**Kick-off: robot joint actuator with built-in drive**

Our customers build legged robots, arms and exoskeletons. They want a joint they can bolt between two links, plug in and command, without designing a gearbox or a motor drive. We expect 1,500 a year. Aim for a factory cost of €190, with no more tooling than the first year's sales can carry.

**Output.** 10 Nm continuously at 160 rpm, 30 Nm for a few seconds, 240 rpm unloaded, turning endlessly. The output face must bear 1,300 N radially and 550 N axially, either way. The joint must be easy to drive backwards, because customers read torque from motor current. Lost motion stays under 25 arcmin.

**Supply.** These ratings apply at 48 V, with 213 W drawn at the continuous rating. It must still run, more slowly, at 24 V. Power and CAN arrive together on an XT30 (2+2) plug; setup is by USB-C.

**Room.** At most 110 mm across, 48 mm thick and 750 g.

**Links.** The fixed link is an 8 mm plate with a 65 mm pilot bore and nine M4 screws, heads sunk flush, equally spaced on a 94 mm circle. The driven link sweeps across that plate. It has twelve equally spaced places on a 36 mm circle: nine M4 screws, and a 6 mm dowel at every fourth.

**Surroundings.** Indoors, dry, in air of 25 °C. The limbs are aluminium and shed heat at 2.5 K/W or better. The outside of the joint must stay below 90 °C.

**Service.** Customers' technicians must be able to reach the gears without destroying a part.

We turn, mill, cut gears, wind and assemble in house. Outside we have regular suppliers for castings, forgings, sintered parts, pressings, mouldings, sheet metal, rubber, heat treatment, coatings and electronics.

## Design

**Torque inside a fixed bolt circle**

The customer's 94 mm screw circle sets the room more tightly than the 110 mm limit does. With M4 holes on it, a bore of 88 mm leaves 1 mm of metal inside the threads. Motor and gears must live in that bore.

A motor alone can't do it. A gap diameter of 81 mm and a 9.8 mm stack give 3.24 Nm at a shear stress of 32 kPa (3.24 / (2π × 0.0405² × 0.0098)), which is reasonable for a short peak. For 30 Nm without gears the stack would be over 90 mm long. A two-stage set of 30:1 would shrink the motor, but the rotor's inertia felt at the output grows with the ratio squared. Even a rotor with a third of the inertia would feel (30/9.25)²/3 = 3.5 times as heavy. Customers want to feel torque through the gears, so I take one stage.

The magnets go outside the stator. With the rotor inside, an 11.5 mm deep stator in the 88 mm bore leaves a 65 mm gap, and (65/81)² is only 64% of the torque. The hollow stator also has room for the gears. Placed behind them, the motor would add about 12 mm and bring the joint to nearly 55 mm, over the limit. Nested, it comes to 42.6 mm.

The stator's 58 mm bore, less a housing wall, leaves a 53 mm ring gear. At module 0.5 that holds 99 teeth, and with a 12-tooth sun the ratio is 1 + 99/12 = 9.25. Module 0.8 would have stronger teeth but give about 6.2:1, and the motor would need 50% more torque. Three planets of 43 teeth run 14 mm from the axis; (12 + 99)/3 is whole, so they space evenly. The sun's profile shift of +0.5 suits that centre distance and avoids undercut.

**What 30 Nm does on its way through**

Each planet pin carries 30 / (3 × 0.014) = 714 N, half at each mesh. The sun is the hardest-worked gear, with a contact stress I estimate at 1,450 MPa, so sun and planets are 16MnCr5, hobbed and thinly case-hardened. Torsion at the sun's 5.25 mm root is 114 MPa. Its teeth run on into the broached rotor hub and serve as the spline.

The ring's hollow flanks see only about 550 MPa by my estimate. I therefore cut it from 42CrMo4 tempered to 30 HRC and never quench it, which saves heat treatment and the distortion of a 1.15 mm rim. The cost aim decides this.

Holding the ring is harder. Its press fit is 0.09 mm, but between 20 and 80 °C the aluminium housing grows 0.038 mm away from it. Four round keys on the rim therefore take the 26.8 Nm reaction, 255 N each. The fit and retaining compound then need only hold the ring axially.

The pins are held at both ends, in the output carrier and in a plate screwed to its three posts. Half the pin load returns from the plate through the posts by friction, 286 N each. A radial load of 1,300 N on the output adds up to 114 N through the rear bearing, 400 N in all. An M3 screw of class 12.9, clamped at 3 kN with a friction of 0.15, holds 450 N, or 422 N while the output is pulled with 550 N.

Carrier and plate also hold the two output bearings, 19 mm apart. A crossed-roller bearing would need less length, but cost points to stock ball bearings, a 6809 in front and a 6709 behind. With 1,300 N at the output face, 5 mm beyond the front bearing's middle, that bearing sees 1,300 × 24/19 = 1,640 N against a static rating of about 6 kN. An inward push goes through the carrier's flange into the front bearing; a pull goes through three screws, 183 N each, and the plate's lip into the rear one. At 80 °C the aluminium swells the inner raceways by 0.016 to 0.034 mm. C4 clearance is 0.030 to 0.051 mm, so the tightest pairing lacks 0.004 mm, and the journals must be turned 0.006 mm smaller.

**Motor and drive**

There are 36 slots, 42 poles and ten turns a tooth. At 0.14 Nm/A the peak needs 23 A; I allow 25. The transistors are rated 100 V and 80 A. The magnets sit behind a 0.375 mm gap in a steel yoke only 1.1 mm thick, which will run close to saturation. They reach 1.2 mm beyond the stack at the rear and end flush in front, so their pull keeps the rotor on its bearing shoulder.

The board lies behind the rotor, with its encoder chip on the axis, 1.7 mm from a magnet in the hub. A second encoder on the output would add cost and need a way through the gears, so I leave it out. Silicone pads carry the transistors' heat into the lid.

**Five wires round a spinning drum**

The rotor's disc closes the rear of the motor, so the three phase leads and two thermistor wires must leave in front. They cross the drum's rim in a pocket under the housing's widest lug and run down outside the cover into the driver's bay. A loose lead would touch the drum, so a moulded guide, which stands 0.5 mm clear of it, carries and clamps them. A rubber grommet closes their slot in the cover. They are soldered to the board: a plug would add height and cost.

**Making and opening it**

Die-cast housings would still need every seat machined, and 1,500 a year must carry the dies. Housing, covers, rotor disc and carrier parts are therefore turned or milled from aluminium stock: 7075 for the carrier and its plate, 6061 elsewhere. Laminations are different: 42,000 a year justify a stamping die. The only mould is the small one for the lead guide.

The ring is pressed in from the rear, the output bearing and the carrier with its pins enter from the front, and planets, plate, stator and lead guide follow from the rear. The rotor comes next on a fixture. Its hub enters the bearing 10 mm before home, just before the magnets reach the stack and the sun meets the planets. Cover, grommet, board and lid close it.

For service, the board swings out on its leads and the cover comes off. Holes in the rotor disc turn over the carrier screws, then over three puller threads in the plate. Plate and rotor come out together, with no bonded seat broken.

**Against the brief**

- Size and mass: met, at 100 of 110 mm, 42.6 of 48 mm and 671 of 750 g.
- Links: met. The output face stands 11 mm above the mounting face, 3 mm clear of the 8 mm plate.
- 1,300 N and 550 N: the front bearing bears its share of each alone on static strength: 1,640 N, as above, and 550 N inward, which counts as 0.5 × 550 = 275 N against its 6 kN. The rear one takes 1,300 × 5/19 = 342 N of the radial load, and the 550 N outward; neither is shown until its rating is looked up. Both loads together with peak torque: to be tested, since friction at the posts then has only 5% in hand. The scatter in clamping must be worked out first, and may call for larger screws.
- 30 Nm: to be tested. Bending at the tooth roots, with the load shared unevenly between planets, has yet to be worked out; torque constant and tooth life need measuring.
- 10 Nm at 160 rpm, below 90 °C: to be tested. I estimate 40 W of loss. Case (2.8 K/W) and limb (2.5 K/W) together give 1.32 K/W, so about 78 °C. Without the limb it would overheat, and the driver must cut the current. Exoskeletons are worn, and bare metal at 78 °C burns skin in under a second, so a hot-surface label is let into the lid, and the manual must require vented covers wherever skin can reach the joint or the limb beside it, which gets nearly as hot. Safe touch is still missed, as the model has no such covers. Before release their gap and vents must be worked out to suit the limb, and the 2.8 and 2.5 K/W anew with them on: together they may reach 65 / 40 = 1.6 K/W before the joint passes 90 °C.
- 213 W: to be tested. 168 W of output and 40 W of loss make 208 W, a thin margin.
- 240 rpm: to be tested; I expect it from 37 V up. At 24 V about 155 rpm remain, unloaded.
- Lost motion: to be tested. Two meshes with 0.06 mm each move a planet 0.06 mm, or 15 arcmin at 14 mm; needle play and centre distance bring it to about 20.
- Driving backwards: to be tested.
- Endless turning, plugs and access to the gears: met, as no wire crosses to the output, the board carries both sockets, and plate and rotor come out whole.
- Cost: not costed. Parts and labour must be added up against €190, and tooling against the first year's sales. Stock bearings, the unquenched ring, the single encoder and the few tools serve it.

There is no brake, so the joint goes limp without power. An arm could drop on someone, or an exoskeleton let its wearer fall, so the manual must warn of it and require such robots to have a brake or support of their own that holds the limb without power. This stays open until customers are asked whether they can provide one; if not, the joint needs a brake.

I accept some weak spots. The encoder repeats every 38.9 degrees of output, so the host must set a zero. With the smaller journals, the output bearings have no preload and keep a little end play. Shields and close covers keep out light dust, but I claim no ingress rating.

design.py (build123d, millimetres) builds the pieces and their assembly, and ends with product, the parts list, where each made piece names the folder of its shop programs. Its other words: bodies: what moves as one, the first standing still; joins: how the copies of a body hold; joints: a tree, each at 0 in the pose drawn; couples: gears, screws, belts and cables; cables: drawn only; order: each copy with the way it comes from, and how far; show: about six seconds of the product at work; stands: false if it is held, hung or bolted down; mounted: what a wall, door or bench holds; planet: wheels on a carrier; in_place: wound, tied or threaded where it sits; carries: the load of its use; yearly: how many are made in a year; spec: the ratings, loads, sizes and flows of such a product; drives: what moves each axis; tools: tool points with their payload; tolerances: datums, sizes and fits that matter, by piece. Part 1 of 2:

FILE: design.py
"""Planetary robot joint actuator, 100 x 42.6: outer-rotor motor, 9.25:1 stage, driver and encoder.

It lies output side up; the motor leads leave toward -y. "Front" is the output side, "rear" the driver side.
"""

import math

from build123d import *


# ---- Envelope and fits
OUTER_D = 100
HEIGHT = 42.6
LEAD_EXIT = -90  # direction of the lead pocket
OUTPUT_ANGLE = 4
BREAK = 0.3  # edge breaks and lead-ins
PRESS = 0.09  # interference of the ring gear, js7 in H6: it stays tight in the warm housing, and its keys carry the torque
GLUE = 0.05  # play of a bonded seat
SLIP = 0.05  # play of a pilot
SNUG = 0.02  # interference of a pressed pin; play of a key, and of a ring that is set in retaining compound
PUSH = 0.01  # play of a journal that slides in its bearing
DRAFT = 1

# ---- Standard parts
OUTPUT_BEARING = (45, 58, 7)  # 6809-ZZ/C4: bore, outside, width
REAR_BEARING = (45, 55, 6)  # 6709-ZZ/C4
SUN_BEARING = (5, 16, 5)  # 625-ZZ
ROTOR_BEARING = (12, 21, 5)  # 6801-ZZ
LARGE_CRIMPS, SMALL_CRIMPS, CRIMP_W = 18, 8, 0.3  # notches in the rolled rim of a bearing's shield
NEEDLE_CAGE = (5, 8, 8)  # K5x8x8
SHIM = (5, 10, 0.5)  # DIN 988
PIN_D, PIN_L = 5, 18  # ISO 8734
PITCH = {2: 0.4, 2.5: 0.45, 3: 0.5, 4: 0.7}  # ISO 261 coarse threads
CLEARANCE = {2: 2.4, 2.5: 2.9, 3: 3.4}  # ISO 273 medium holes
CAP_HEAD = {2: (3.8, 1.5), 2.5: (4.5, 2), 3: (5.5, 2.5)}  # ISO 4762: head, key
SUNK_HEAD_D, SUNK_KEY = 4.48, 1.3  # ISO 10642 M2

# ---- Gearing: fixed ring, driven sun, carrier as output
MODULE = 0.5
PRESSURE_ANGLE = 20
SUN_TEETH, PLANET_TEETH, RING_TEETH = 12, 43, 99
SUN_SHIFT = 0.5
TOOTH_PLAY = 0.03
PLANETS = 3
RATIO = 1 + RING_TEETH / SUN_TEETH
PLANET_R = MODULE * (RING_TEETH - PLANET_TEETH) / 2
PLANET_TIP_D = MODULE * (PLANET_TEETH + 2)
END_PLAY = 0.1
PLANET_W, PLANET_HUB_D, PLANET_HUB_H = NEEDLE_CAGE[2] - END_PLAY, 14, 0.5
PLANET_BORE = NEEDLE_CAGE[1] + 0.02  # leaves the needles 0.015 of play on an m6 pin
RING_D, RING_W = 53, 8.5
RING_SHIFT = 0.04  # the teeth are broached so far outward, and the press closes them
RING_TIP_D, RING_ROOT_D = MODULE * (RING_TEETH - 2 + 2 * RING_SHIFT), MODULE * (RING_TEETH + 2.5 + 2 * RING_SHIFT)
KEYS, KEY_PCD, KEY_START = 4, 52.5, 30  # on the ring's rim; they run in the housing's grooves, and clock it before the press begins
KEY_R, KEY_ROOT_R = 1.7, 1.5
SUN_TIP_D = 7.3
SUN_LEAD_IN, PLANET_LEAD_IN, RING_LEAD_IN = 0.8, 0.3, 0.6  # chamfers on the ends of the teeth
SPLINE_D, SPLINE_MINOR_D, SPLINE_L = 6.8, 5.7, 11  # the sun's teeth, topped, drive in the rotor's hub
CENTRE_HOLE_D = 2.5

# ---- Stator: 36 slots, ten turns a tooth, star connected
SLOTS = 36
STATOR_D, STATOR_BORE, STATOR_YOKE_D = 81, 58, 63
TOOTH_W, SHOE_W, SHOE_T = 2.4, 5.4, 1.2
INDEX_NOTCH_D = 1.2
LAMINATION_T, LAMINATIONS = 0.35, 28  # stack height
STACK_H = LAMINATION_T * LAMINATIONS
WIRE_D, TURNS = 0.75, 10
EPOXY_T, EPOXY_FACE_T, EPOXY_EDGE_R = 0.25, 0.4, 0.5  # in the slots and on the stack's faces; 0.23 covers the punched edges
EPOXY_BORE = 61.4  # the yoke's faces are bare inside this
COIL_R = 31.7  # where the first turn lies
THERMISTOR_D, THERMISTOR_L = 1.5, 4

# ---- Housing; its origin lies in the mounting face
BOSS_D, BOSS_H = 65, 9.5
LUG_H, SPIGOT_D, SPIGOT_H = 8, 98.8, 1
RIM_D, RIM_BORE, FLOOR_T = 92, 88, 2
RIM_H = LUG_H + SPIGOT_H
NOTCH_ANGLES = [LEAD_EXIT + side * a for a in (45, 75, 120, 165) for side in (1, -1)]
NOTCH_SPAN, NOTCH_FLARE, NOTCH_ROOT_R, LUG_CORNER_R = 20, 15, 3, 1
MOUNTS, MOUNT_PCD, MOUNT_M, MOUNT_SINK_D = 9, 94, 4, 4.4
MOUNT_START = LEAD_EXIT + 180 / MOUNTS
COVER_SCREWS, COVER_PCD, COVER_M, COVER_SINK_D, COVER_SCREW_L = 6, 95, 2.5, 2.9, 6
COVER_THREAD, COVER_DRILL = 5.5, 7  # depths
WALL_H = 16  # the inner wall carries the stator outside and the ring inside
STATOR_SHOULDER_D = 61
RING_SEAT, RING_LIP_D = 1.5, 51.5
BEARING_SEAT, BEARING_SHOULDER_D = BOSS_H - OUTPUT_BEARING[2], 55.5
POCKET_W, POCKET_FROM, POCKET_TO, POCKET_CORNER_R, POCKET_MOUTH_R, POCKET_SKIN = 17, 33, 48.4, 3, 1.5, 1
WINDOW_W, WINDOW_L, WINDOW_AT, WINDOW_CORNER_R = 7, 6, 44, 2

# ---- Output carrier; its origin lies in the face toward the planets
FLANGE_D, FLANGE_T = 48, 1.5
CARRIER_T = OUTPUT_BEARING[2] + FLANGE_T
SUN_BEARING_SEAT, SUN_SHOULDER_D = 1, 13.5
FLANGE_HOLES, FLANGE_PCD, FLANGE_START = 12, 36, 15
FLANGE_M, FLANGE_SINK_D, FLANGE_DOWEL_D = 4, 4.8, 6
FLANGE_THREAD, FLANGE_DRILL, FLANGE_DOWEL_DEPTH = 5.5, 7, 6  # depths
FLANGE_ANGLES = [FLANGE_START + k * 360 / FLANGE_HOLES for k in range(FLANGE_HOLES)]
FLANGE_DOWEL_ANGLES = FLANGE_ANGLES[1::FLANGE_HOLES // PLANETS]
FLANGE_SCREW_ANGLES = [a for a in FLANGE_ANGLES if a not in FLANGE_DOWEL_ANGLES]
POST_R, POST_START, POST_H = 17.5, 180 / PLANETS, NEEDLE_CAGE[2] + 2 * SHIM[2]
POST_L, POST_W, POST_BEVEL, POST_CORNER_R = 8, 7.6, 1.8, 2
POST_M, POST_SCREW_L, POST_THREAD, POST_DRILL = 3, 12, 7, 8.5  # depths
PIN_DEPTH, PIN_DRILL = 5.5, 6.2

# ---- Carrier plate; its origin lies in the face on the posts
PLATE_LIP_D, PLATE_LIP_T, PLATE_NECK_D = 47.5, 1, 44
PLATE_BORE = 18
PLATE_SINK_D, PLATE_SINK_DEPTH = 6, 4.5
PLATE_PIN_DEPTH, PLATE_PIN_DRILL = 4, 4.7
PULLER_M, PULLER_START, PULLER_THREAD, PULLER_DRILL = 3, POST_START + 30, 5, 6.5  # a puller draws plate and rotor out as one

# ---- Rotor; the disc's origin lies in its rear face
ROTOR_D, YOKE_BORE, YOKE_H = 87, 84.8, 12.8
DISC_RIM_T, DISC_T, DISC_H = 1, 2, 4
POLES, MAGNET_W, MAGNET_T, MAGNET_L = 42, 4.9, 1.5, 11  # flush with the stack's front, so that they draw the rotor onto its shoulder
MAGNET_NOTCH_W, MAGNET_SEAT, RIB_BORE = 5, 2.8, 82
HUB_SHOULDER_D, HUB_NOSE_D, HUB_H = 14.5, 11.8, 14  # the nose is in its bearing before magnets and teeth meet their mates
DISC_WINDOWS, DISC_WINDOW_PCD, DISC_WINDOW_D = 6, 56, 18
ACCESS_D, ACCESS_START = 6.5, 90  # holes over the carrier's screws and the plate's puller threads
HANDLING_HOLES, HANDLING_PCD, HANDLING_START, HANDLING_M = 3, 68, 30, 3  # for the fixture that lowers the rotor
SENSE_BOSS_D, SENSE_BOSS_H, SENSE_MAGNET = 11, 1.5, (8, 2.5)

# ---- Motor cover and driver lid; their origins lie in the rear face
COVER_D, COVER_FLOOR_T, COVER_EDGE = 90, 1.4, 0.8
EAR_W, EAR_T, EAR_LIP_H, EAR_ROOT_R, EAR_CORNER_R = 7, 2, 0.9, 2, 1
BAY_D, BAY_BORE, BAY_H, BAY_FLAT, BAY_FLAT_T, BAY_CORNER_R = 74, 61, 9.6, 29.3, 1, 4
SHELF_Y = 23.5
SENSE_HOLE_D = 14
STANDOFF_D, STANDOFF_H = 4.6, 2.3
LID_D, LID_T = 72, 1.6
LID_PCD, LID_M, LID_SCREW_L, LID_THREAD, LID_DRILL = 66, 2, 6, 5, 6.2
LID_ANGLES = [45, 135, 225, 325]  # one screw stands out of step, so that the lid fits one way only
LAND_W, LAND_L, LAND_Y, LAND_CORNER_R = 14, 5, 26.5, 1  # on the lid; land and shelf hold the power socket between them
LEAD_SLOT_W, LEAD_SLOT_X, LEAD_SLOT_H = 13, -4.1, 5.2
USB_PLAY, POWER_PLAY = 0.25, 0.1
PAD_W, PAD_L, PAD_T, PAD_SQUEEZE, PAD_CORNER_R, PAD_SPREAD = 4, 18, 1.5, 0.35, 1, 1
LABEL_R, LABEL_T, LABEL_SEAT, LABEL_CORNER_R, LABEL_PLAY = 14.4, 0.1, 0.2, 1.5, 0.2  # the hot-surface label, let into the lid's outside

# ---- Driver board, seen from its transistor side
BOARD_D, BOARD_T = 60, 1.6
BOARD_FLAT, BOARD_STEP_X, BOARD_STEP_Y, BOARD_CORNER_R = -28, -0.4, -23, 1
BOARD_SCREWS, BOARD_PCD, BOARD_START, BOARD_HOLE_D, BOARD_M, BOARD_SCREW_L = 4, 40, 45, 2.2, 2, 5
PHASE_X, PHASE_Y, PHASE_PITCH, FET_OFFSET = -2.5, 17.4, 6, 5.5
PHASE_ROWS = [PHASE_Y + k * PHASE_PITCH for k in (1, 0, -1)]  # U, V, W
FET_COLUMNS = [PHASE_X - FET_OFFSET, PHASE_X + FET_OFFSET]  # high side, low side
FET = (5.9, 5.15, 1)  # TDSON-8
ENCODER = (4.4, 5, 1.1)  # TSSOP-14
USB_AT, USB = (-6, -25.5), (8.94, 7.3, 3.26)  # USB Type-C receptacle
POWER_AT, POWER, POWER_SINK = (7.6, -27.7), (14.6, 9, 5.2), BOARD_T - POWER_PLAY / 2  # XT30 (2+2), let into the board's edge
POWER_PINS = [(2.8, -20, 2, 0), (7.8, -20, 2, 0), (12.2, -20, 0.8, 0.8), (12.2, -21.7, 0.8, -0.8)]  # x, y, d, rise of the contact
PIN_PLAY = 0.2
LAMPS_AT, LAMP_PITCH, LAMP_HOLE_D = (16.35, -19.8), 1.9, 3
THERMISTOR_PADS = [(-16.5, 20), (-14, 20.5)]

# ---- Leads, their guide and their grommet
LEAD_D, THIN_LEAD_D, LEAD_BEND_R, LEAD_PITCH = 2.2, 0.4, 6.8, 2.3
LEAD_LANES = [0, LEAD_PITCH, -LEAD_PITCH]  # U, V, W
LEAD_X, CORE_D, CORE_BEND_R, PHASE_HOLE_D = 0.5, 1.2, 3.6, 1.7
CORE_SLEEVE_D = 1.6
THIN_LEAD_X = (-5.6, -4.8)
SLEEVE_X = -4.4  # in the guide the thermistor's leads lie in a silicone sleeve of 2.2 x 0.8, which the clamp shuts on them
LEAD_R = POCKET_TO - 1.2
LEAD_SHIFT, Z_LEAD = PHASE_X - LEAD_X, LID_T + LEAD_D / 2  # the leads' way into the driver's compartment
PHASE_NOTCH = (LEAD_X - LEAD_PITCH - LEAD_D / 2, LEAD_X + LEAD_PITCH + LEAD_D / 2, LEAD_D - 0.2)  # from x, to x, depth
THIN_NOTCH = (THIN_LEAD_X[0] - 0.5, PHASE_NOTCH[0], THIN_LEAD_D)  # the lid's squeeze shuts it
GROMMET_T, GROMMET_SQUEEZE, GROMMET_Y, GROMMET_CORNER_R = 3, 0.5, -30.8, 0.5
GUIDE_TIP, GUIDE_CLEAR, GUIDE_ROOT_R = STATOR_D / 2 + 0.2, 0.5, 0.8  # it passes the stator, and stands clear of the rotor
GUIDE_H, GUIDE_LIP_T, GUIDE_LIP_H = RIM_H - POCKET_SKIN - GLUE, 1, 2
GUIDE_CHANNEL = (SLEEVE_X - LEAD_D / 2 - 0.2, PHASE_NOTCH[1] + 0.2)  # from x, to x
CLAMP_GAP, CLAMP_H = LEAD_D - 0.3, 1.2  # between the guide's rib and the pocket's wall

# ---- Bearing seats
# The outer rings are set against shoulders in retaining compound, which holds in warm aluminium.
# The large inner rings are pushed on h5 journals, against flange and lip: the pair holds the output both ways, with its own
# end play and no preload. At 80 C the aluminium swells their raceways by 0.016 to 0.034, for which C4 has 0.030 to 0.051.
# The rotor is bonded in its bearing, and the sun's tip slides in the other, so that rotor and plate come out as one.
OUTPUT_SEAT_D, CARRIER_D = OUTPUT_BEARING[1] + SNUG, OUTPUT_BEARING[0]
REAR_SEAT_D, PLATE_D = REAR_BEARING[1] + SNUG, REAR_BEARING[0]
SUN_SEAT_D, SUN_JOURNAL_D = SUN_BEARING[1] + SNUG, SUN_BEARING[0] - PUSH
ROTOR_SEAT_D, HUB_D = ROTOR_BEARING[1] + SNUG, ROTOR_BEARING[0] - SNUG

# ---- Levels above the rear face
Z_CARRIER = HEIGHT - CARRIER_T
Z_MOUNT = Z_CARRIER - BEARING_SEAT
Z_PLATE = Z_CARRIER - POST_H
Z_STATOR = Z_MOUNT - WALL_H
Z_ROTOR = Z_STATOR - DISC_H
Z_SUN = Z_ROTOR + HUB_H - SPLINE_L
Z_BOARD = BAY_H - STANDOFF_H
Z_COIL_TOP = Z_STATOR + STACK_H + EPOXY_FACE_T + WIRE_D
Z_SPLICE = Z_COIL_TOP + 1.9  # where the leads meet the winding
COVER_H = Z_MOUNT - RIM_H
PLATE_T = Z_PLATE - Z_STATOR + PLATE_LIP_T
SUN_L = Z_CARRIER + SUN_BEARING_SEAT + SUN_BEARING[2] - Z_SUN
SUN_TEETH_L = SUN_L - SUN_BEARING[2] - BREAK
LAND_TOP = Z_BOARD - POWER[2] - POWER_PLAY
RIB_TOP = Z_BOARD - BOARD_T - FET[2] - PAD_T + PAD_SQUEEZE
PAD_AT = [(FET_COLUMNS[0] - PAD_SPREAD, -PHASE_Y), (FET_COLUMNS[1] + PAD_SPREAD, -PHASE_Y)]
PORTS = [  # from x, to x, height
    (USB_AT[0] - USB[0] / 2 - USB_PLAY, POWER_AT[0], Z_BOARD - BOARD_T + USB_PLAY),
    (POWER_AT[0] - POWER[0] / 2 - POWER_PLAY, POWER_AT[0] + POWER[0] / 2 + POWER_PLAY, Z_BOARD),
]

FOOT = (Align.CENTER, Align.CENTER, Align.MIN)
HANG = (Align.CENTER, Align.CENTER, Align.MAX)


def polar(r, angle):
    return r * math.cos(math.radians(angle)), r * math.sin(math.radians(angle))


def half_section(*corners):
    """The sketch of a turned piece, from its corners: (diameter, z) or (diameter, z, chamfer)."""
    with BuildSketch(Plane.XZ) as section:
        Polygon(*[(d / 2, z) for d, z, *_ in corners], align=None)
        for d, z, size in (corner for corner in corners if len(corner) == 3):
            chamfer(section.vertices().sort_by_distance((d / 2, z, 0))[0], size)
    return section.sketch


def corners_at(sketch, d):
    """The corners of a sketch that lie on a circle about the axis."""
    return [v for v in sketch.vertices() if abs(math.hypot(v.X, v.Y) - d / 2) < 1e-3 and abs(v.Y) > 1e-3]


def flank(teeth, from_d, to_d, shift=0.0, play=TOOTH_PLAY):
    """(radius, degrees from the tooth's middle) along an involute flank."""
    alpha = math.radians(PRESSURE_ANGLE)
    base = MODULE * teeth / 2 * math.cos(alpha)
    half = (math.pi / 2 + 2 * shift * math.tan(alpha) - play / MODULE) / teeth + math.tan(alpha) - alpha
    radii = [(from_d + (to_d - from_d) * k / 4) / 2 for k in range(5)]
    rolls = [math.acos(min(base / r, 1)) for r in radii]
    return [(r, math.degrees(half - math.tan(a) + a)) for r, a in zip(radii, rolls)]


def toothed(teeth, side):
    """A wheel's outline from one flank, with a tooth on +x."""
    (root, foot), (tip, top), pitch = side[0], side[-1], 360 / teeth
    with BuildLine() as tooth:
        Spline(*[polar(r, -t) for r, t in side])
        ThreePointArc(polar(tip, -top), (tip, 0), polar(tip, top))
        Spline(*[polar(r, t) for r, t in reversed(side)])
        ThreePointArc(polar(root, foot), polar(root, pitch / 2), polar(root, pitch - foot))
    with BuildSketch() as wheel:
        make_face([edge.rotate(Axis.Z, k * pitch) for k in range(teeth) for edge in tooth.edges()])
    return wheel.sketch


SUN_FLANK = flank(SUN_TEETH, MODULE * (SUN_TEETH - 2.5 + 2 * SUN_SHIFT), SUN_TIP_D, SUN_SHIFT)
PLANET_FLANK = flank(PLANET_TEETH, MODULE * (PLANET_TEETH - 2.5), PLANET_TIP_D)
RING_FLANK = flank(RING_TEETH, RING_TIP_D, RING_ROOT_D, RING_SHIFT, play=-TOOTH_PLAY)
SPLINE_FLANK = flank(SUN_TEETH, SPLINE_MINOR_D, SPLINE_D + GLUE, SUN_SHIFT, play=TOOTH_PLAY - GLUE)


def lug_outline():
    """One wide lug over the leads, four middle ones and three narrow ones."""
    x, y = polar(OUTER_D / 2, NOTCH_SPAN / 2)
    dx, dy = polar(OUTER_D - RIM_D, NOTCH_SPAN / 2 + NOTCH_FLARE)
    with BuildSketch() as lugs:
        Circle(OUTER_D / 2)
        with Locations(*[Rot(0, 0, a) for a in NOTCH_ANGLES]):
            Polygon((x - dx, dy - y), (x + dx, -y - dy), (x + dx, y + dy), (x - dx, y - dy), align=None, mode=Mode.SUBTRACT)
        Circle(RIM_D / 2)
        fillet(corners_at(lugs, RIM_D), NOTCH_ROOT_R)
        fillet(corners_at(lugs, OUTER_D), LUG_CORNER_R)
    return lugs.sketch


def pocket_outline():
    """The leads' way over the rotor's rim."""
    with BuildSketch() as pocket:
        with Locations((0, -POCKET_FROM)):
            Rectangle(POCKET_W, POCKET_TO, align=(Align.CENTER, Align.MAX))
        Circle(POCKET_TO, mode=Mode.INTERSECT)
        fillet([v for v in pocket.vertices() if abs(v.X) > 1], POCKET_CORNER_R)
    return pocket.sketch


def room_outline():
    """The rotor's room and the lead pocket, with the pocket's mouth rounded."""
    with BuildSketch() as room:
        Circle(RIM_BORE / 2)
        add(pocket_outline())
        fillet(corners_at(room, RIM_BORE), POCKET_MOUTH_R)
    return room.sketch


def keyed_outline(d, play=0.0):
    """The ring gear's rim with its keys or, with play, its seat."""
    with BuildSketch() as outline:
        Circle(d / 2)
        with PolarLocations(KEY_PCD / 2, KEYS, KEY_START):
            Circle(KEY_R + play)
        fillet(corners_at(outline, d), KEY_ROOT_R - play)
    return outline.sketch


def window_outline():
    with BuildSketch() as window:
        with Locations((0, -WINDOW_AT)):
            RectangleRounded(WINDOW_W, WINDOW_L, WINDOW_CORNER_R)
    return window.sketch


def make_housing():
    rear_seat, stator_seat = REAR_BEARING[2] - WALL_H, STACK_H - WALL_H
    with BuildPart() as housing:
        revolve(half_section(
            (OUTPUT_SEAT_D, BOSS_H, BREAK), (BOSS_D, BOSS_H, BREAK), (BOSS_D, 0), (OUTER_D, 0),
            (OUTER_D, -LUG_H), (SPIGOT_D, -LUG_H), (SPIGOT_D, -RIM_H, BREAK), (RIM_BORE, -RIM_H, BREAK),
            (RIM_BORE, -FLOOR_T), (STATOR_SHOULDER_D, -FLOOR_T), (STATOR_SHOULDER_D, stator_seat),
            (STATOR_BORE - GLUE, stator_seat), (STATOR_BORE - GLUE, -WALL_H, BREAK),
            (REAR_SEAT_D, -WALL_H, BREAK), (REAR_SEAT_D, rear_seat), (RING_D, rear_seat, BREAK),
            (RING_D, RING_SEAT), (RING_LIP_D, RING_SEAT), (RING_LIP_D, BEARING_SEAT - BREAK),
            (BEARING_SHOULDER_D, BEARING_SEAT - BREAK), (BEARING_SHOULDER_D, BEARING_SEAT),
            (OUTPUT_SEAT_D, BEARING_SEAT)), Axis.Z)
        extrude(lug_outline(), amount=WALL_H, both=True, mode=Mode.INTERSECT)
        with BuildSketch(Plane.XY.offset(-POCKET_SKIN)):
            add(pocket_outline())
        extrude(amount=-RIM_H, mode=Mode.SUBTRACT)
        with BuildSketch(Plane.XY.offset(-FLOOR_T)):
            add(room_outline())
            Circle(STATOR_D / 2, mode=Mode.SUBTRACT)
        extrude(amount=-RIM_H, mode=Mode.SUBTRACT)
        extrude(window_outline(), amount=-POCKET_SKIN, mode=Mode.SUBTRACT)
        chamfer([e for e in housing.edges().filter_by_position(Axis.Z, 0, 0) if e.position_at(0).length > BOSS_D / 2 + 1], BREAK)
        with PolarLocations(MOUNT_PCD / 2, MOUNTS, MOUNT_START):
            CounterSinkHole(MOUNT_M / 2, MOUNT_SINK_D / 2, RIM_H, 90)
        with Locations((0, 0, -RIM_H)), PolarLocations(MOUNT_PCD / 2, MOUNTS, MOUNT_START):
            Cone(MOUNT_SINK_D / 2, 0, MOUNT_SINK_D / 2, align=FOOT, mode=Mode.SUBTRACT)
        with Locations((0, 0, -RIM_H)), PolarLocations(COVER_PCD / 2, COVER_SCREWS):
            Cylinder(COVER_M / 2, COVER_THREAD, align=FOOT, mode=Mode.SUBTRACT)
            Cylinder((COVER_M - PITCH[COVER_M]) / 2, COVER_DRILL, align=FOOT, mode=Mode.SUBTRACT)
            Cone(COVER_SINK_D / 2, 0, COVER_SINK_D / 2, align=FOOT, mode=Mode.SUBTRACT)
        with BuildSketch(Plane.XY.offset(RING_SEAT)):
            add(keyed_outline(RING_D, SNUG))
        extrude(amount=-RING_SEAT - WALL_H, mode=Mode.SUBTRACT)
    return housing.part


def make_ring_gear():
    mouth = RING_TIP_D / 2 + RING_LEAD_IN
    with BuildPart() as ring:
        extrude(keyed_outline(RING_D + PRESS), amount=RING_W)
        chamfer(ring.edges().group_by(Axis.Z)[-1], BREAK)
        Cone(mouth, mouth - 2 * RING_LEAD_IN, 2 * RING_LEAD_IN, align=FOOT, mode=Mode.SUBTRACT)
        extrude(toothed(RING_TEETH, RING_FLANK), amount=RING_W, mode=Mode.SUBTRACT)
    return ring.part


def make_planet():
    bore, top, lead_in = PLANET_BORE, PLANET_W - PLANET_HUB_H, PLANET_LEAD_IN + 0.5
    with BuildPart() as planet:
        revolve(half_section(
            (bore, 0, BREAK), (PLANET_HUB_D, 0), (PLANET_HUB_D, PLANET_HUB_H), (PLANET_TIP_D + 1, PLANET_HUB_H, lead_in),
            (PLANET_TIP_D + 1, top, lead_in), (PLANET_HUB_D, top), (PLANET_HUB_D, PLANET_W), (bore, PLANET_W, BREAK)), Axis.Z)
        extrude(toothed(PLANET_TEETH, PLANET_FLANK), amount=PLANET_W, mode=Mode.INTERSECT)
    return planet.part


def make_sun_shaft():
    journal, centre = SUN_JOURNAL_D, CENTRE_HOLE_D / 2 * math.sqrt(3)
    with BuildPart() as sun:
        revolve(half_section(
            (0, 0), (SPLINE_D, 0, BREAK), (SPLINE_D, SPLINE_L), (SUN_TIP_D + 1, SPLINE_L), (SUN_TIP_D + 1, SUN_TEETH_L, SUN_LEAD_IN + 0.5),
            (journal, SUN_TEETH_L), (journal, SUN_L, BREAK), (CENTRE_HOLE_D, SUN_L), (0, SUN_L - centre)), Axis.Z)
        extrude(toothed(SUN_TEETH, SUN_FLANK), amount=SUN_L, mode=Mode.INTERSECT)
    return sun.part


def post_outline():
    """The post on +x; its bevels clear the planets' tips."""
    with BuildSketch() as post:
        with Locations((POST_R, 0)):
            Rectangle(POST_L, POST_W)
        chamfer(post.vertices(), POST_BEVEL)
        fillet(post.vertices(), POST_CORNER_R)
    return post.sketch


def make_carrier():
    journal, seat = CARRIER_D, SUN_SEAT_D
    with BuildPart() as carrier:
        revolve(half_section(
            (SUN_SHOULDER_D, 0), (journal, 0, BREAK), (journal, OUTPUT_BEARING[2]), (FLANGE_D, OUTPUT_BEARING[2]),
            (FLANGE_D, CARRIER_T, BREAK), (seat, CARRIER_T, BREAK), (seat, SUN_BEARING_SEAT), (SUN_SHOULDER_D, SUN_BEARING_SEAT)), Axis.Z)
        with BuildSketch():
            with PolarLocations(0, PLANETS, POST_START):
                add(post_outline())
        extrude(amount=-POST_H)
        with Locations((0, 0, -POST_H)), PolarLocations(POST_R, PLANETS, POST_START):
            Cylinder(POST_M / 2, POST_THREAD, align=FOOT, mode=Mode.SUBTRACT)
            Cylinder((POST_M - PITCH[POST_M]) / 2, POST_DRILL, align=FOOT, mode=Mode.SUBTRACT)
        with PolarLocations(PLANET_R, PLANETS):
            Cylinder((PIN_D - SNUG) / 2, PIN_DEPTH, align=FOOT, mode=Mode.SUBTRACT)
            Cylinder(PIN_D / 2 - 0.1, PIN_DRILL, align=FOOT, mode=Mode.SUBTRACT)
            Cone(PIN_D / 2 + BREAK, PIN_D / 2 - BREAK, 2 * BREAK, align=FOOT, mode=Mode.SUBTRACT)
        with Locations(*[(*polar(FLANGE_PCD / 2, a), CARRIER_T) for a in FLANGE_SCREW_ANGLES]):
            CounterSinkHole(FLANGE_M / 2, FLANGE_SINK_D / 2, FLANGE_THREAD, 90)
            Cylinder((FLANGE_M - PITCH[FLANGE_M]) / 2, FLANGE_DRILL, align=HANG, mode=Mode.SUBTRACT)
        with Locations(*[(*polar(FLANGE_PCD / 2, a), CARRIER_T) for a in FLANGE_DOWEL_ANGLES]):
            CounterSinkHole(FLANGE_DOWEL_D / 2, FLANGE_DOWEL_D / 2 + 0.2, FLANGE_DOWEL_DEPTH, 90)
            Cylinder(FLANGE_DOWEL_D / 2 - 0.1, FLANGE_DOWEL_DEPTH + 0.5, align=HANG, mode=Mode.SUBTRACT)
    return carrier.part


def make_carrier_plate():
    journal, lip = PLATE_D, PLATE_LIP_T - PLATE_T
    with BuildPart() as plate:
        revolve(half_section(
            (PLATE_BORE, 0, BREAK), (PLATE_NECK_D, 0, BREAK), (PLATE_NECK_D, lip + REAR_BEARING[2] + 0.5), (journal, lip + REAR_BEARING[2]),
            (journal, lip), (PLATE_LIP_D, lip), (PLATE_LIP_D, -PLATE_T, BREAK), (ROTOR_SEAT_D, -PLATE_T, BREAK),
            (ROTOR_SEAT_D, lip + ROTOR_BEARING[2]), (PLATE_BORE, lip + ROTOR_BEARING[2])), Axis.Z)
        with PolarLocations(PLANET_R, PLANETS):
            CounterSinkHole((PIN_D + SNUG) / 2, PIN_D / 2 + BREAK, PLATE_PIN_DEPTH, 90)
            Cylinder(PIN_D / 2 - 0.1, PLATE_PIN_DRILL, align=HANG, mode=Mode.SUBTRACT)
        with Locations((0, 0, -PLATE_T)), PolarLocations(POST_R, PLANETS, POST_START):
            Cylinder(CLEARANCE[POST_M] / 2, PLATE_T, align=FOOT, mode=Mode.SUBTRACT)
            Cylinder(PLATE_SINK_D / 2, PLATE_SINK_DEPTH, align=FOOT, mode=Mode.SUBTRACT)
        with Locations((0, 0, -PLATE_T)), PolarLocations(POST_R, PLANETS, PULLER_START):
            Cylinder(PULLER_M / 2, PULLER_THREAD, align=FOOT, mode=Mode.SUBTRACT)
            Cylinder((PULLER_M - PITCH[PULLER_M]) / 2, PULLER_DRILL, align=FOOT, mode=Mode.SUBTRACT)
    return plate.part


def make_rotor_disc():
    spigot, pocket = YOKE_BORE - GLUE, SENSE_MAGNET[0] + GLUE
    journal_end, pocket_floor = DISC_H + ROTOR_BEARING[2], SENSE_MAGNET[1] - SENSE_BOSS_H
    with BuildPart() as disc:
        revolve(half_section(
            (0, pocket_floor), (pocket, pocket_floor), (pocket, -SENSE_BOSS_H, BREAK), (SENSE_BOSS_D, -SENSE_BOSS_H, BREAK),
            (SENSE_BOSS_D, 0), (ROTOR_D, 0, BREAK), (ROTOR_D, DISC_RIM_T), (spigot, DISC_RIM_T), (spigot, DISC_H, BREAK),
            (RIB_BORE, DISC_H), (RIB_BORE, DISC_T), (HUB_SHOULDER_D, DISC_T), (HUB_SHOULDER_D, DISC_H),
            (HUB_D, DISC_H), (HUB_D, journal_end), (HUB_NOSE_D, journal_end + BREAK),
            (HUB_NOSE_D, HUB_H, BREAK), (0, HUB_H)), Axis.Z)
        extrude(toothed(SUN_TEETH, SPLINE_FLANK), amount=HUB_H, mode=Mode.SUBTRACT)
        with Locations((0, 0, MAGNET_SEAT)), PolarLocations(RIB_BORE / 2, POLES):
            Box(MAGNET_NOTCH_W, MAGNET_NOTCH_W, DISC_H - MAGNET_SEAT, align=FOOT, mode=Mode.SUBTRACT)
        with PolarLocations(DISC_WINDOW_PCD / 2, DISC_WINDOWS):
            Cylinder(DISC_WINDOW_D / 2, DISC_T, align=FOOT, mode=Mode.SUBTRACT)
        with PolarLocations(POST_R, PLANETS, ACCESS_START):
            Hole(ACCESS_D / 2)
        with PolarLocations(HANDLING_PCD / 2, HANDLING_HOLES, HANDLING_START):
            Hole(HANDLING_M / 2)
    return disc.part


def make_rotor_yoke():
    with BuildPart() as yoke:
        revolve(half_section((YOKE_BORE, 0, BREAK), (ROTOR_D, 0, BREAK), (ROTOR_D, YOKE_H, BREAK), (YOKE_BORE, YOKE_H)), Axis.Z)
    return yoke.part


def make_magnet():
    back = (YOKE_BORE - GLUE) / 2
    with BuildPart() as magnet:
        with BuildSketch():
            Circle(back)
            Circle(back - MAGNET_T, mode=Mode.SUBTRACT)
            Rectangle(YOKE_BORE, MAGNET_W, align=(Align.MIN, Align.CENTER), mode=Mode.INTERSECT)
        extrude(amount=MAGNET_L)
    return magnet.part


def tooth_corners():
    """One flank of the stator tooth on +x, from the yoke to the corner of its shoe."""
    foot = math.sqrt(STATOR_YOKE_D**2 - TOOTH_W**2) / 2
    neck, corner = STATOR_D / 2 - SHOE_T, math.sqrt(STATOR_D**2 - SHOE_W**2) / 2
    return [(foot, TOOTH_W / 2), (neck, TOOTH_W / 2), (neck + SHOE_T / 3, SHOE_W / 2), (corner, SHOE_W / 2)]


def tooth_outline():
    side = tooth_corners()
    with BuildSketch() as tooth:
        with BuildLine():
            Polyline(*[(x, -y) for x, y in reversed(side)], *side)
            ThreePointArc(side[-1], (STATOR_D / 2, 0), (side[-1][0], -side[-1][1]))
        make_face()
    return tooth.sketch


def lamination_outline():
    with BuildSketch() as outline:
        Circle(STATOR_YOKE_D / 2)
        with PolarLocations(0, SLOTS):
            add(tooth_outline())
        Circle(STATOR_BORE / 2, mode=Mode.SUBTRACT)
        with Locations(polar(STATOR_BORE / 2, LEAD_EXIT)):
            Circle(INDEX_NOTCH_D / 2, mode=Mode.SUBTRACT)
    return outline.sketch


def make_lamination():
    with BuildPart() as lamination:
        extrude(lamination_outline(), amount=LAMINATION_T)
    return lamination.part


def make_stator_epoxy():
    """Fused on the bonded stack, whose middle is its origin; the bore and the faces in the air gap are masked."""
    high, (_, neck, shoulder, corner) = STACK_H / 2 + EPOXY_FACE_T, tooth_corners()
    shoe = [(neck[0] - EPOXY_T, neck[1]), (shoulder[0] - EPOXY_T, shoulder[1] + EPOXY_T), (STATOR_D / 2, corner[1] + EPOXY_T)]
    with BuildPart() as tooth:
        with BuildSketch():
            Polygon(*[(x, -y) for x, y in shoe], *reversed(shoe), align=None)
            Circle(STATOR_D / 2, mode=Mode.INTERSECT)
        extrude(amount=high, both=True)
        with BuildSketch(Plane.YZ.offset(neck[0])):
            RectangleRounded(TOOTH_W + 2 * EPOXY_T, 2 * high, EPOXY_EDGE_R)
        extrude(amount=EPOXY_BORE / 2 - neck[0])
    rim = STATOR_YOKE_D + 2 * EPOXY_T
    with BuildPart() as epoxy:
        revolve(half_section((EPOXY_BORE, -high, BREAK), (rim, -high, BREAK), (rim, high, BREAK), (EPOXY_BORE, high, BREAK)), Axis.Z)
        with PolarLocations(0, SLOTS):
            add(tooth.part)
        extrude(lamination_outline(), amount=STACK_H / 2, both=True, mode=Mode.SUBTRACT)
    return epoxy.part


def make_coil():
    """One layer of turns round a coated tooth; its axis is z."""
    flank_at = TOOTH_W / 2 + EPOXY_T
    with BuildPart() as coil:
        with BuildSketch(mode=Mode.PRIVATE) as turn:
            RectangleRounded(STACK_H + 2 * EPOXY_FACE_T + WIRE_D, 2 * flank_at + WIRE_D, EPOXY_EDGE_R + WIRE_D / 2)
        with BuildSketch(Plane.YZ) as layer:
            with Locations((flank_at, WIRE_D / 2)):
                Rectangle(WIRE_D / 2, (TURNS - 1) * WIRE_D, align=(Align.MIN, Align.MIN))
            with Locations(*[(flank_at + WIRE_D / 2, (k + 0.5) * WIRE_D) for k in range(TURNS)]):
                RegularPolygon(WIRE_D / 2, 6)
        sweep(layer.sketch, turn.wire())
    return coil.part


def ear_outline():
    with BuildSketch() as ears:
        with PolarLocations(OUTER_D / 2, COVER_SCREWS):
            Rectangle(2 * (OUTER_D - COVER_D), EAR_W)
        Circle(OUTER_D / 2, mode=Mode.INTERSECT)
        Circle(COVER_D / 2)
        fillet(corners_at(ears, COVER_D), EAR_ROOT_R)
        fillet(corners_at(ears, OUTER_D), EAR_CORNER_R)
    return ears.sketch


def flatted(d, flat, corner_r):
    """A circle with a flat on the connectors' side."""
    with BuildSketch() as outline:
        Circle(d / 2)
        with Locations((0, flat)):
            Rectangle(d, d, align=(Align.CENTER, Align.MIN), mode=Mode.SUBTRACT)
        fillet(corners_at(outline, d), corner_r)
    return outline.sketch


def make_motor_cover():
    floor, lip = BAY_H + COVER_FLOOR_T, COVER_H + EAR_LIP_H
    with BuildPart() as cover:
        revolve(half_section(
            (LID_D, 0, BREAK), (BAY_D, 0, BREAK), (BAY_D, BAY_H), (COVER_D, BAY_H, COVER_EDGE), (COVER_D, COVER_H - EAR_T),
            (OUTER_D, COVER_H - EAR_T, BREAK), (OUTER_D, lip), (SPIGOT_D + SLIP, lip), (SPIGOT_D + SLIP, COVER_H),
            (RIM_BORE, COVER_H, BREAK), (RIM_BORE, floor), (SENSE_HOLE_D, floor), (SENSE_HOLE_D, LID_T), (LID_D, LID_T)), Axis.Z)
        extrude(ear_outline(), amount=lip, mode=Mode.INTERSECT)
        extrude(flatted(BAY_BORE, BAY_FLAT - BAY_FLAT_T, BAY_CORNER_R), amount=Z_BOARD, mode=Mode.SUBTRACT)
        extrude(flatted(BAY_BORE, SHELF_Y, BAY_CORNER_R), amount=BAY_H, mode=Mode.SUBTRACT)
        with Locations((0, BAY_FLAT)):
            Box(BAY_D, BAY_D, BAY_H, align=(Align.CENTER, Align.MIN, Align.MIN), mode=Mode.SUBTRACT)
        for x0, x1, high in PORTS:
            with Locations((x0, -BOARD_STEP_Y)):
                Box(x1 - x0, BAY_FLAT, high, align=Align.MIN, mode=Mode.SUBTRACT)
        with Locations((LEAD_SLOT_X, -BAY_D / 2)):
            Box(LEAD_SLOT_W, BAY_D / 4, LEAD_SLOT_H, align=FOOT, mode=Mode.SUBTRACT)
        with Locations((0, 0, Z_BOARD)), PolarLocations(BOARD_PCD / 2, BOARD_SCREWS, BOARD_START):
            Cylinder(STANDOFF_D / 2, STANDOFF_H, align=FOOT)
            Cylinder(BOARD_M / 2, STANDOFF_H + COVER_FLOOR_T, align=FOOT, mode=Mode.SUBTRACT)
        with Locations(*[(*polar(LID_PCD / 2, a), LID_T) for a in LID_ANGLES]):
            Cylinder(LID_M / 2, LID_THREAD, align=FOOT, mode=Mode.SUBTRACT)
            Cylinder((LID_M - PITCH[LID_M]) / 2, LID_DRILL, align=FOOT, mode=Mode.SUBTRACT)
        with Locations((0, 0, COVER_H)), PolarLocations(COVER_PCD / 2, COVER_SCREWS):
            Cylinder(CLEARANCE[COVER_M] / 2, EAR_T, align=HANG, mode=Mode.SUBTRACT)
    return cover.part


def lid_outline():
    return flatted(LID_D - 2 * SLIP, BAY_FLAT, BAY_CORNER_R)


def pad_outline():
    with BuildSketch() as pad:
        RectangleRounded(PAD_W, PAD_L, PAD_CORNER_R)
    return pad.sketch


def land_outline():
    with BuildSketch() as land:
        with Locations((POWER_AT[0], LAND_Y)):
            RectangleRounded(LAND_W, LAND_L, LAND_CORNER_R)
    return land.sketch


def label_outline(play=0.0):
    """The hot-surface label or, with play, its seat."""
    with BuildSketch() as label:
        Polygon(*[polar(LABEL_R + 2 * play, a) for a in (90, 210, 330)], align=None)
        fillet(label.vertices(), LABEL_CORNER_R)
    return label.sketch


def make_driver_lid():
    with BuildPart() as lid:
        extrude(lid_outline(), amount=LID_T)
        extrude(label_outline(LABEL_PLAY), amount=LABEL_SEAT, mode=Mode.SUBTRACT)
        with BuildSketch():
            with Locations(*PAD_AT):
                add(pad_outline())
        extrude(amount=RIB_TOP)
        extrude(land_outline(), amount=LAND_TOP)
        with Locations(*[Pos(*polar(LID_PCD / 2, a)) * Rot(180, 0, 0) for a in LID_ANGLES]):
            CounterSinkHole(CLEARANCE[LID_M] / 2, SUNK_HEAD_D / 2, LID_T, 90)
        with Locations((LAMPS_AT[0], -LAMPS_AT[1])):
            Hole(LAMP_HOLE_D / 2)
    return lid.part


def make_thermal_pad():
    with BuildPart() as pad:
        extrude(pad_outline(), amount=PAD_T)
    return pad.part


def guide_back():
    """The guide's side toward the rotor as (y, z), from the tip over the magnets to the lip outside the cover."""
    over, beside, lip = Z_ROTOR + DISC_RIM_T + YOKE_H + GUIDE_CLEAR - COVER_H, ROTOR_D / 2 + GUIDE_CLEAR, (COVER_D + SLIP) / 2
    return [(-GUIDE_TIP, over), (-beside, over), (-beside, 0), (-lip, 0), (-lip, -GUIDE_LIP_H)]


def drafted(x0, x1, lean):
    """A plan from the guide's tip outward, whose sides lean in by that angle."""
    step = (OUTER_D / 2 - GUIDE_TIP) * math.tan(math.radians(lean))
    with BuildSketch() as plan:
        Polygon((x0, -GUIDE_TIP), (x0 + step, -OUTER_D / 2), (x1 - step, -OUTER_D / 2), (x1, -GUIDE_TIP), align=None)
    return plan.sketch


def make_lead_guide():
    """A saddle that carries the leads over the rotor's rim, and clamps them to the pocket's wall. The cover shuts it in."""
    back, half, clamp = guide_back(), POCKET_W / 2 - GLUE, CLAMP_GAP - POCKET_TO
    lip, drop = back[-1][0] - GUIDE_LIP_T, (OUTER_D / 2 - GUIDE_TIP) * math.tan(math.radians(DRAFT))
    with BuildPart() as channel:
        with BuildSketch(Plane.YZ):
            Rectangle(OUTER_D, 2 * RIM_H)
            with Locations((LEAD_BEND_R - LEAD_R, 0)):
                Circle(LEAD_BEND_R - LEAD_D / 2, mode=Mode.SUBTRACT)
            Polygon((clamp, -RIM_H), (0, -RIM_H), (clamp + 2, CLAMP_H + 2), (clamp, CLAMP_H), align=None, mode=Mode.SUBTRACT)
        extrude(amount=half, both=True)
        extrude(drafted(*GUIDE_CHANNEL, -DRAFT), amount=RIM_H, both=True, mode=Mode.INTERSECT)
        fillet(channel.edges().filter_by(GeomType.ELLIPSE), GUIDE_ROOT_R / 2)
    with BuildPart() as guide:
        with BuildSketch(Plane.YZ) as side:
            Polygon((-GUIDE_TIP, GUIDE_H), (-OUTER_D / 2, GUIDE_H - drop), (-OUTER_D / 2, drop / 2), (lip, 0), (lip, -GUIDE_LIP_H), *reversed(back), align=None)
            fillet(side.vertices().sort_by_distance((*back[1], 0))[0], GUIDE_ROOT_R)
            chamfer(side.vertices().sort_by_distance((*back[-1], 0))[0], BREAK)
        extrude(amount=POCKET_W, both=True)
        with BuildSketch() as plan:
            add(drafted(-half, half, DRAFT))
            Circle(POCKET_TO - GLUE, mode=Mode.INTERSECT)
            fillet(corners_at(plan, 2 * (POCKET_TO - GLUE)), POCKET_CORNER_R)
        extrude(amount=RIM_H, both=True, mode=Mode.INTERSECT)
        add(channel.part, mode=Mode.SUBTRACT)
    return guide.part


def cover_grommet_outline():
    """It fills the leads' slot, and presses all five to the lid."""
    with BuildSketch() as outline:
        with Locations((LEAD_SLOT_X, 0)):
            Rectangle(LEAD_SLOT_W, LEAD_SLOT_H - LID_T + GROMMET_SQUEEZE, align=(Align.CENTER, Align.MIN))
        fillet(outline.vertices(), GROMMET_CORNER_R)
        for x0, x1, depth in (PHASE_NOTCH, THIN_NOTCH):
            with Locations((x0 + LEAD_SHIFT, 0)):
                Rectangle(x1 - x0, depth, align=Align.MIN, mode=Mode.SUBTRACT)
        fillet([v for v in outline.vertices() if abs(v.Y - PHASE_NOTCH[2]) < 1e-3], GROMMET_CORNER_R)
    return outline.sketch


def make_cover_grommet():
    with BuildPart() as grommet:
        extrude(cover_grommet_outline(), amount=GROMMET_T)
    return grommet.part


def board_outline():
    with BuildSketch() as outline:
        Circle(BOARD_D / 2)
        with Locations((0, BOARD_FLAT)):
            Rectangle(BOARD_D, BOARD_D, align=(Align.CENTER, Align.MAX), mode=Mode.SUBTRACT)
        with Locations((BOARD_STEP_X, BOARD_STEP_Y)):
            Rectangle(BOARD_D, BOARD_D, align=(Align.MIN, Align.MAX), mode=Mode.SUBTRACT)
        fillet([v for v in outline.vertices() if v.Y < -1], BOARD_CORNER_R)
    return outline.sketch


def make_driver_board():
    with BuildPart() as board:
        extrude(board_outline(), amount=BOARD_T)
        with PolarLocations(BOARD_PCD / 2, BOARD_SCREWS, BOARD_START):
            Hole(BOARD_HOLE_D / 2)
        for x, y, d, _ in POWER_PINS:
            with Locations((x, y)):
                Hole((d + PIN_PLAY) / 2)
        with Locations(*[(PHASE_X, y) for y in PHASE_ROWS]):
            Hole(PHASE_HOLE_D / 2)
    return board.part


# ---- Bought parts


def make_inner_ring(bore, outside, width):
    land = bore + 0.32 * (outside - bore)
    with BuildPart() as ring:
        revolve(half_section((bore, 0, 0.2), (land, 0), (land, width), (bore, width, 0.2)), Axis.Z)
    return ring.part


def make_outer_ring(bore, outside, width, crimps):
    """With its balls and its two sunk shields, whose rims are rolled in and notched."""
    gap, land = bore + 0.32 * (outside - bore) + 0.1, outside - 0.23 * (outside - bore)
    rim = land - 0.12 * (outside - bore)
    face = [(gap, BREAK), (rim - 2 * BREAK, BREAK), (rim, 2 * BREAK), (land, 2 * BREAK), (land, 0), (outside, 0, 0.2)]
    with BuildPart() as ring:
        revolve(half_section(*face, *[(d, width - z, *edge) for d, z, *edge in reversed(face)]), Axis.Z)
        with Locations((0, 0, 2 * BREAK), (0, 0, width - 2 * BREAK)), PolarLocations((rim + land) / 4, crimps):
            Box((land - rim) / 2 - 0.1, CRIMP_W, 2 * BREAK, mode=Mode.SUBTRACT)
    return ring.part


def make_sleeve(bore, outside, width):
    with BuildPart() as sleeve:
        Cylinder(outside / 2, width, align=FOOT)
        Hole(bore / 2)
    return sleeve.part


def make_pin(d, length, end):
    with BuildPart() as pin:
        Cylinder(d / 2, length, align=FOOT)
        chamfer(pin.edges().filter_by(GeomType.CIRCLE), end)
    return pin.part


def make_cap_screw(m, length):
    head, key = CAP_HEAD[m]
    with BuildPart() as screw:
        revolve(half_section((0, m), (head, m, m / 10), (head, 0), (m, 0), (m, -length, m / 8), (0, -length)), Axis.Z)
        with BuildSketch(Plane.XY.offset(m)):
            RegularPolygon(key / 2, 6, major_radius=False)
        extrude(amount=-0.55 * m, mode=Mode.SUBTRACT)
    return screw.part


def make_sunk_screw(m, length):
    with BuildPart() as screw:
        revolve(half_section((0, 0), (SUNK_HEAD_D, 0), (m, (m - SUNK_HEAD_D) / 2), (m, -length, m / 10), (0, -length)), Axis.Z)
        with BuildSketch():
            RegularPolygon(SUNK_KEY / 2, 6, major_radius=False)
        extrude(amount=-0.44 * m, mode=Mode.SUBTRACT)
    return screw.part


def make_chip(length, width, height):
    with BuildPart() as chip:
        Box(length, width, height, align=FOOT)
    return chip.part


def make_hot_label():
    """Hot-surface mark; its black print is drawn as openings."""
    wave = [(0.7 * math.sin(k * math.pi / 4), 0.9 * k - 4) for k in range(9)]
    with BuildPart() as label:
        with BuildSketch():
            add(label_outline())
            with Locations((-4, 0), (0, 0), (4, 0)):
                Polygon(*[(x + 0.6, y) for x, y in wave], *[(x - 0.6, y) for x, y in reversed(wave)], align=None, mode=Mode.SUBTRACT)
            with Locations((0, -5.6)):
                Rectangle(12, 1.2, mode=Mode.SUBTRACT)
        extrude(amount=LABEL_T)
    return label.part


def make_usb_socket():
    """USB Type-C receptacle; the mouth faces -y."""
    wide, long, high = USB
    with BuildPart() as socket:
        with BuildSketch(Plane.XZ.offset(long / 2)):
            with Locations((0, high / 2)):
                RectangleRounded(wide, high, 1.3)
        extrude(amount=-long)
        with BuildSketch(Plane.XZ.offset(long / 2)):
            with Locations((0, high / 2)):
                SlotOverall(8.34, 2.56)
                Rectangle(6.69, 0.7, mode=Mode.SUBTRACT)
        extrude(amount=-6.2, mode=Mode.SUBTRACT)
    return socket.part


def make_power_socket():
    """XT30 (2+2) with bent pins; the mouth faces -y, and the pins pass through the board under z = 0."""
    wide, long, high = POWER
    middle = high / 2 - POWER_SINK
    pins = [(x - POWER_AT[0], y - POWER_AT[1], d, middle + rise) for x, y, d, rise in POWER_PINS]
    with BuildPart() as socket:
        with BuildSketch(Plane.XZ.offset(long / 2)):
            with Locations((0, middle)):
                RectangleRounded(wide, high, 0.5)
        extrude(amount=-long)
        with BuildSketch(Plane.XZ.offset(long / 2)):
            with Locations((0, middle)):
                Rectangle(wide - 1.2, high - 1.2)
            for x, _, d, z in pins:
                with Locations((x, z)):
                    Circle(d / 2, mode=Mode.SUBTRACT)
        extrude(amount=2.5 - long, mode=Mode.SUBTRACT)
        for x, back, d, z in pins:
            with Locations((x, back, z)):
                Cylinder(d / 2, z + BOARD_T, align=HANG)
            with Locations((x, long / 2, z)):
                Box(d, back - long / 2 + d / 2, d / 2, align=(Align.CENTER, Align.MIN, Align.CENTER))
    return socket.part


def round_about(count, start=0.0, r=0.0, z=0.0):
    return [Rot(0, 0, start + k * 360 / count) * Pos(r, 0, z) for k in range(count)]

if __name__ == "__main__":
    output = Rot(0, 0, OUTPUT_ANGLE)
    rotor = Rot(0, 0, OUTPUT_ANGLE * RATIO) * Pos(0, 0, Z_ROTOR)
    spin = Rot(0, 0, -OUTPUT_ANGLE * RING_TEETH / PLANET_TEETH)
    axles = round_about(PLANETS, OUTPUT_ANGLE, PLANET_R, Z_PLATE)
    flip = Rot(180, 0, 0)
    on_board = Pos(0, 0, Z_BOARD - BOARD_T) * flip
    lamination, coil, magnet, planet = make_lamination(), make_coil(), make_magnet(), make_planet()
    pin = make_pin(PIN_D, PIN_L, 0.5)
    cage = make_sleeve(NEEDLE_CAGE[0] + 0.03, NEEDLE_CAGE[1], NEEDLE_CAGE[2] - 2 * END_PLAY)
    shim = make_sleeve(SHIM[0] + 0.05, *SHIM[1:])
    post_screw, cover_screw = make_cap_screw(POST_M, POST_SCREW_L), make_cap_screw(COVER_M, COVER_SCREW_L)
    board_screw, lid_screw = make_cap_screw(BOARD_M, BOARD_SCREW_L), make_sunk_screw(LID_M, LID_SCREW_L)
    transistor, pad = make_chip(*FET), make_thermal_pad()

    assembly = Compound(children=[
        Pos(0, 0, Z_MOUNT) * make_housing(),  # Housing-1
        Pos(0, 0, Z_MOUNT + RING_SEAT - RING_W) * make_ring_gear(),  # Ring gear-1
        Pos(0, 0, Z_CARRIER) * make_outer_ring(*OUTPUT_BEARING, LARGE_CRIMPS),  # Output bearing outer ring-1
        Pos(0, 0, Z_CARRIER) * make_inner_ring(*OUTPUT_BEARING),  # Output bearing inner ring-1
        Pos(0, 0, Z_STATOR) * make_outer_ring(*REAR_BEARING, LARGE_CRIMPS),  # Rear bearing outer ring-1
        Pos(0, 0, Z_STATOR) * make_inner_ring(*REAR_BEARING),  # Rear bearing inner ring-1
        output * Pos(0, 0, Z_CARRIER) * make_carrier(),  # Output carrier-1
        output * Pos(0, 0, Z_PLATE) * make_carrier_plate(),  # Carrier plate-1
        *[at * flip * post_screw for at in round_about(PLANETS, OUTPUT_ANGLE + POST_START, POST_R, Z_PLATE - PLATE_T + PLATE_SINK_DEPTH)],  # Carrier screw
        *[at * Pos(0, 0, POST_H + PIN_DEPTH - PIN_L) * pin for at in axles],  # Planet pin
        *[at * Pos(0, 0, z) * shim for z in (POST_H - SHIM[2], 0) for at in axles],  # Thrust washer
        *[at * Pos(0, 0, SHIM[2] + END_PLAY) * cage for at in axles],  # Needle cage
        *[at * Pos(0, 0, SHIM[2] + END_PLAY / 2) * spin * planet for at in axles],  # Planet gear
        Pos(0, 0, Z_CARRIER + SUN_BEARING_SEAT) * make_outer_ring(*SUN_BEARING, SMALL_CRIMPS),  # Sun bearing outer ring-1
        Pos(0, 0, Z_CARRIER + SUN_BEARING_SEAT) * make_inner_ring(*SUN_BEARING),  # Sun bearing inner ring-1
        Pos(0, 0, Z_STATOR) * make_outer_ring(*ROTOR_BEARING, SMALL_CRIMPS),  # Rotor bearing outer ring-1
        Pos(0, 0, Z_STATOR) * make_inner_ring(*ROTOR_BEARING),  # Rotor bearing inner ring-1
        rotor * Pos(0, 0, HUB_H - SPLINE_L) * make_sun_shaft(),  # Sun gear shaft-1
        rotor * make_rotor_disc(),  # Rotor disc-1
        rotor * Pos(0, 0, DISC_RIM_T) * make_rotor_yoke(),  # Rotor yoke-1
        *[rotor * at * magnet for at in round_about(POLES, z=MAGNET_SEAT)],  # Rotor magnet
        rotor * Pos(0, 0, -SENSE_BOSS_H) * make_pin(*SENSE_MAGNET, 0.15),  # Encoder magnet-1
        *[Pos(0, 0, Z_STATOR + k * LAMINATION_T) * lamination for k in range(LAMINATIONS)],  # Stator lamination
        Pos(0, 0, Z_STATOR + STACK_H / 2) * make_stator_epoxy(),  # Stator epoxy-1
        *[at * Rot(0, 90, 0) * coil for at in round_about(SLOTS, LEAD_EXIT, COIL_R, Z_STATOR + STACK_H / 2)],  # Stator coil
        Rot(0, 0, LEAD_EXIT - 360 / SLOTS) * Pos(COIL_R + 1, 0, Z_COIL_TOP + THERMISTOR_D / 2) * Rot(0, 90, 0) * make_pin(THERMISTOR_D, THERMISTOR_L, 0.4),  # Thermistor-1
        Pos(0, 0, COVER_H) * make_lead_guide(),  # Lead guide-1
        Pos(0, 0, 0) * make_motor_cover(),  # Motor cover-1
        Pos(0, GROMMET_Y, LID_T) * Rot(90, 0, 0) * make_cover_grommet(),  # Cover grommet-1
        *[at * flip * cover_screw for at in round_about(COVER_SCREWS, 0, COVER_PCD / 2, COVER_H - EAR_T)],  # Cover screw
        Pos(0, 0, Z_BOARD) * flip * make_driver_board(),  # Driver board-1
        *[on_board * Pos(x, y) * transistor for y in PHASE_ROWS for x in FET_COLUMNS],  # Power transistor
        Pos(0, 0, Z_BOARD) * make_chip(*ENCODER),  # Encoder chip-1
        on_board * Pos(*USB_AT) * make_usb_socket(),  # USB socket-1
        on_board * Pos(*POWER_AT) * make_power_socket(),  # Power socket-1
        *[at * flip * board_screw for at in round_about(BOARD_SCREWS, BOARD_START, BOARD_PCD / 2, Z_BOARD - BOARD_T)],  # Board screw
        *[Pos(x, y, RIB_TOP) * pad for x, y in PAD_AT],  # Thermal pad
        Pos(0, 0, 0) * make_driver_lid(),  # Driver lid-1
        Pos(0, 0, LABEL_SEAT - LABEL_T) * make_hot_label(),  # Hot label-1
        *[Pos(*polar(LID_PCD / 2, a)) * flip * lid_screw for a in LID_ANGLES],  # Lid screw
    ])


def copies(name, count, first=1):
    return [f"{name}-{k}" for k in range(first, first + count)]


def bearing(name):
    return [f"{name} bearing outer ring-1", f"{name} bearing inner ring-1"]


def tapped(m, places, z, depth):
    return [{"male": False, "d": m, "pitch": PITCH[m], "from": [x, y, z], "to": [x, y, z + depth]} for x, y in places]


def circle_of(count, pcd, start=0.0):
    return [polar(pcd / 2, start + k * 360 / count) for k in range(count)]


def phase_lead(colour, lane, pad_y):
    """From the winding over the guide's saddle, down the cover and along its lane between the lid's ribs to its pad."""
    x, out, top, low = LEAD_X + lane, LEAD_R, Z_MOUNT - POCKET_SKIN - 1.2, Z_LEAD
    inward, down = [0, 1, 0], [0, 0, -1]
    return {"d": LEAD_D, "finish": f"{colour} plastic", "through": [
        ["frame", [x, -COIL_R - 1, Z_SPLICE], [0, -1, 0.15]],
        ["frame", [x, LEAD_BEND_R - out, top], [0, -1, 0]],
        ["frame", [x, -out, top - LEAD_BEND_R], down],
        ["frame", [x + LEAD_SHIFT, -out, low + LEAD_BEND_R], down],
        ["frame", [x + LEAD_SHIFT, LEAD_BEND_R - out, low], inward],
        ["frame", [PHASE_X + lane, -pad_y - CORE_BEND_R, low], inward]]}


def lead_end(lane, pad_y):
    """A lead's stripped, tinned end, bent up through its hole, and the shrink sleeve that covers it as far as the board"""
    bend = [["frame", [PHASE_X + lane, -pad_y - CORE_BEND_R, Z_LEAD], [0, 1, 0]], ["frame", [PHASE_X, -pad_y, Z_BOARD - BOARD_T], [0, 0, 1]]]
    return [{"d": CORE_D, "finish": "nickel", "through": [*bend, ["frame", [PHASE_X, -pad_y, Z_BOARD + 0.5], [0, 0, 1]]]},
            {"d": CORE_SLEEVE_D, "finish": "black plastic", "through": bend}]


def over_tooth(k, r, z=Z_COIL_TOP + WIRE_D / 2):
    angle = LEAD_EXIT + k * 360 / SLOTS
    return ["frame", [*polar(r, angle), z], [*polar(1, angle + 90), 0]]


def winding_wire(*through):
    return {"d": WIRE_D, "finish": "copper", "through": list(through)}


def jumpers(teeth, r):
    """The winding's wire from each of these coils to the next, laid on the coils' front ends"""
    return [winding_wire(*[over_tooth(k, r) for k in range(a, b + 1)]) for a, b in zip(teeth, teeth[1:])]


def phase_winding(phase, x):
    """From its lead through twelve coils in series, which stand in pairs wound against each other: U u v V W w u U V v w W"""
    teeth, r = [k + 1 for k in range(SLOTS) if k // 2 % 3 == phase], COIL_R + (2.5 - phase) * WIRE_D
    tail = winding_wire(["frame", [x, -COIL_R - 1, Z_SPLICE], [1, 0, 0]], *[over_tooth(k, r, Z_SPLICE) for k in range(1, teeth[0])], over_tooth(teeth[0], r))
    return [tail, *jumpers(teeth, r)]


def over_saddle(x):
    """The way of the thermistor's leads and their sleeve through the guide."""
    out = LEAD_R - 0.1
    return [["frame", [x, LEAD_BEND_R - out, COVER_H + LEAD_BEND_R], [0, -1, 0]], ["frame", [x, -out, COVER_H], [0, 0, -1]]]
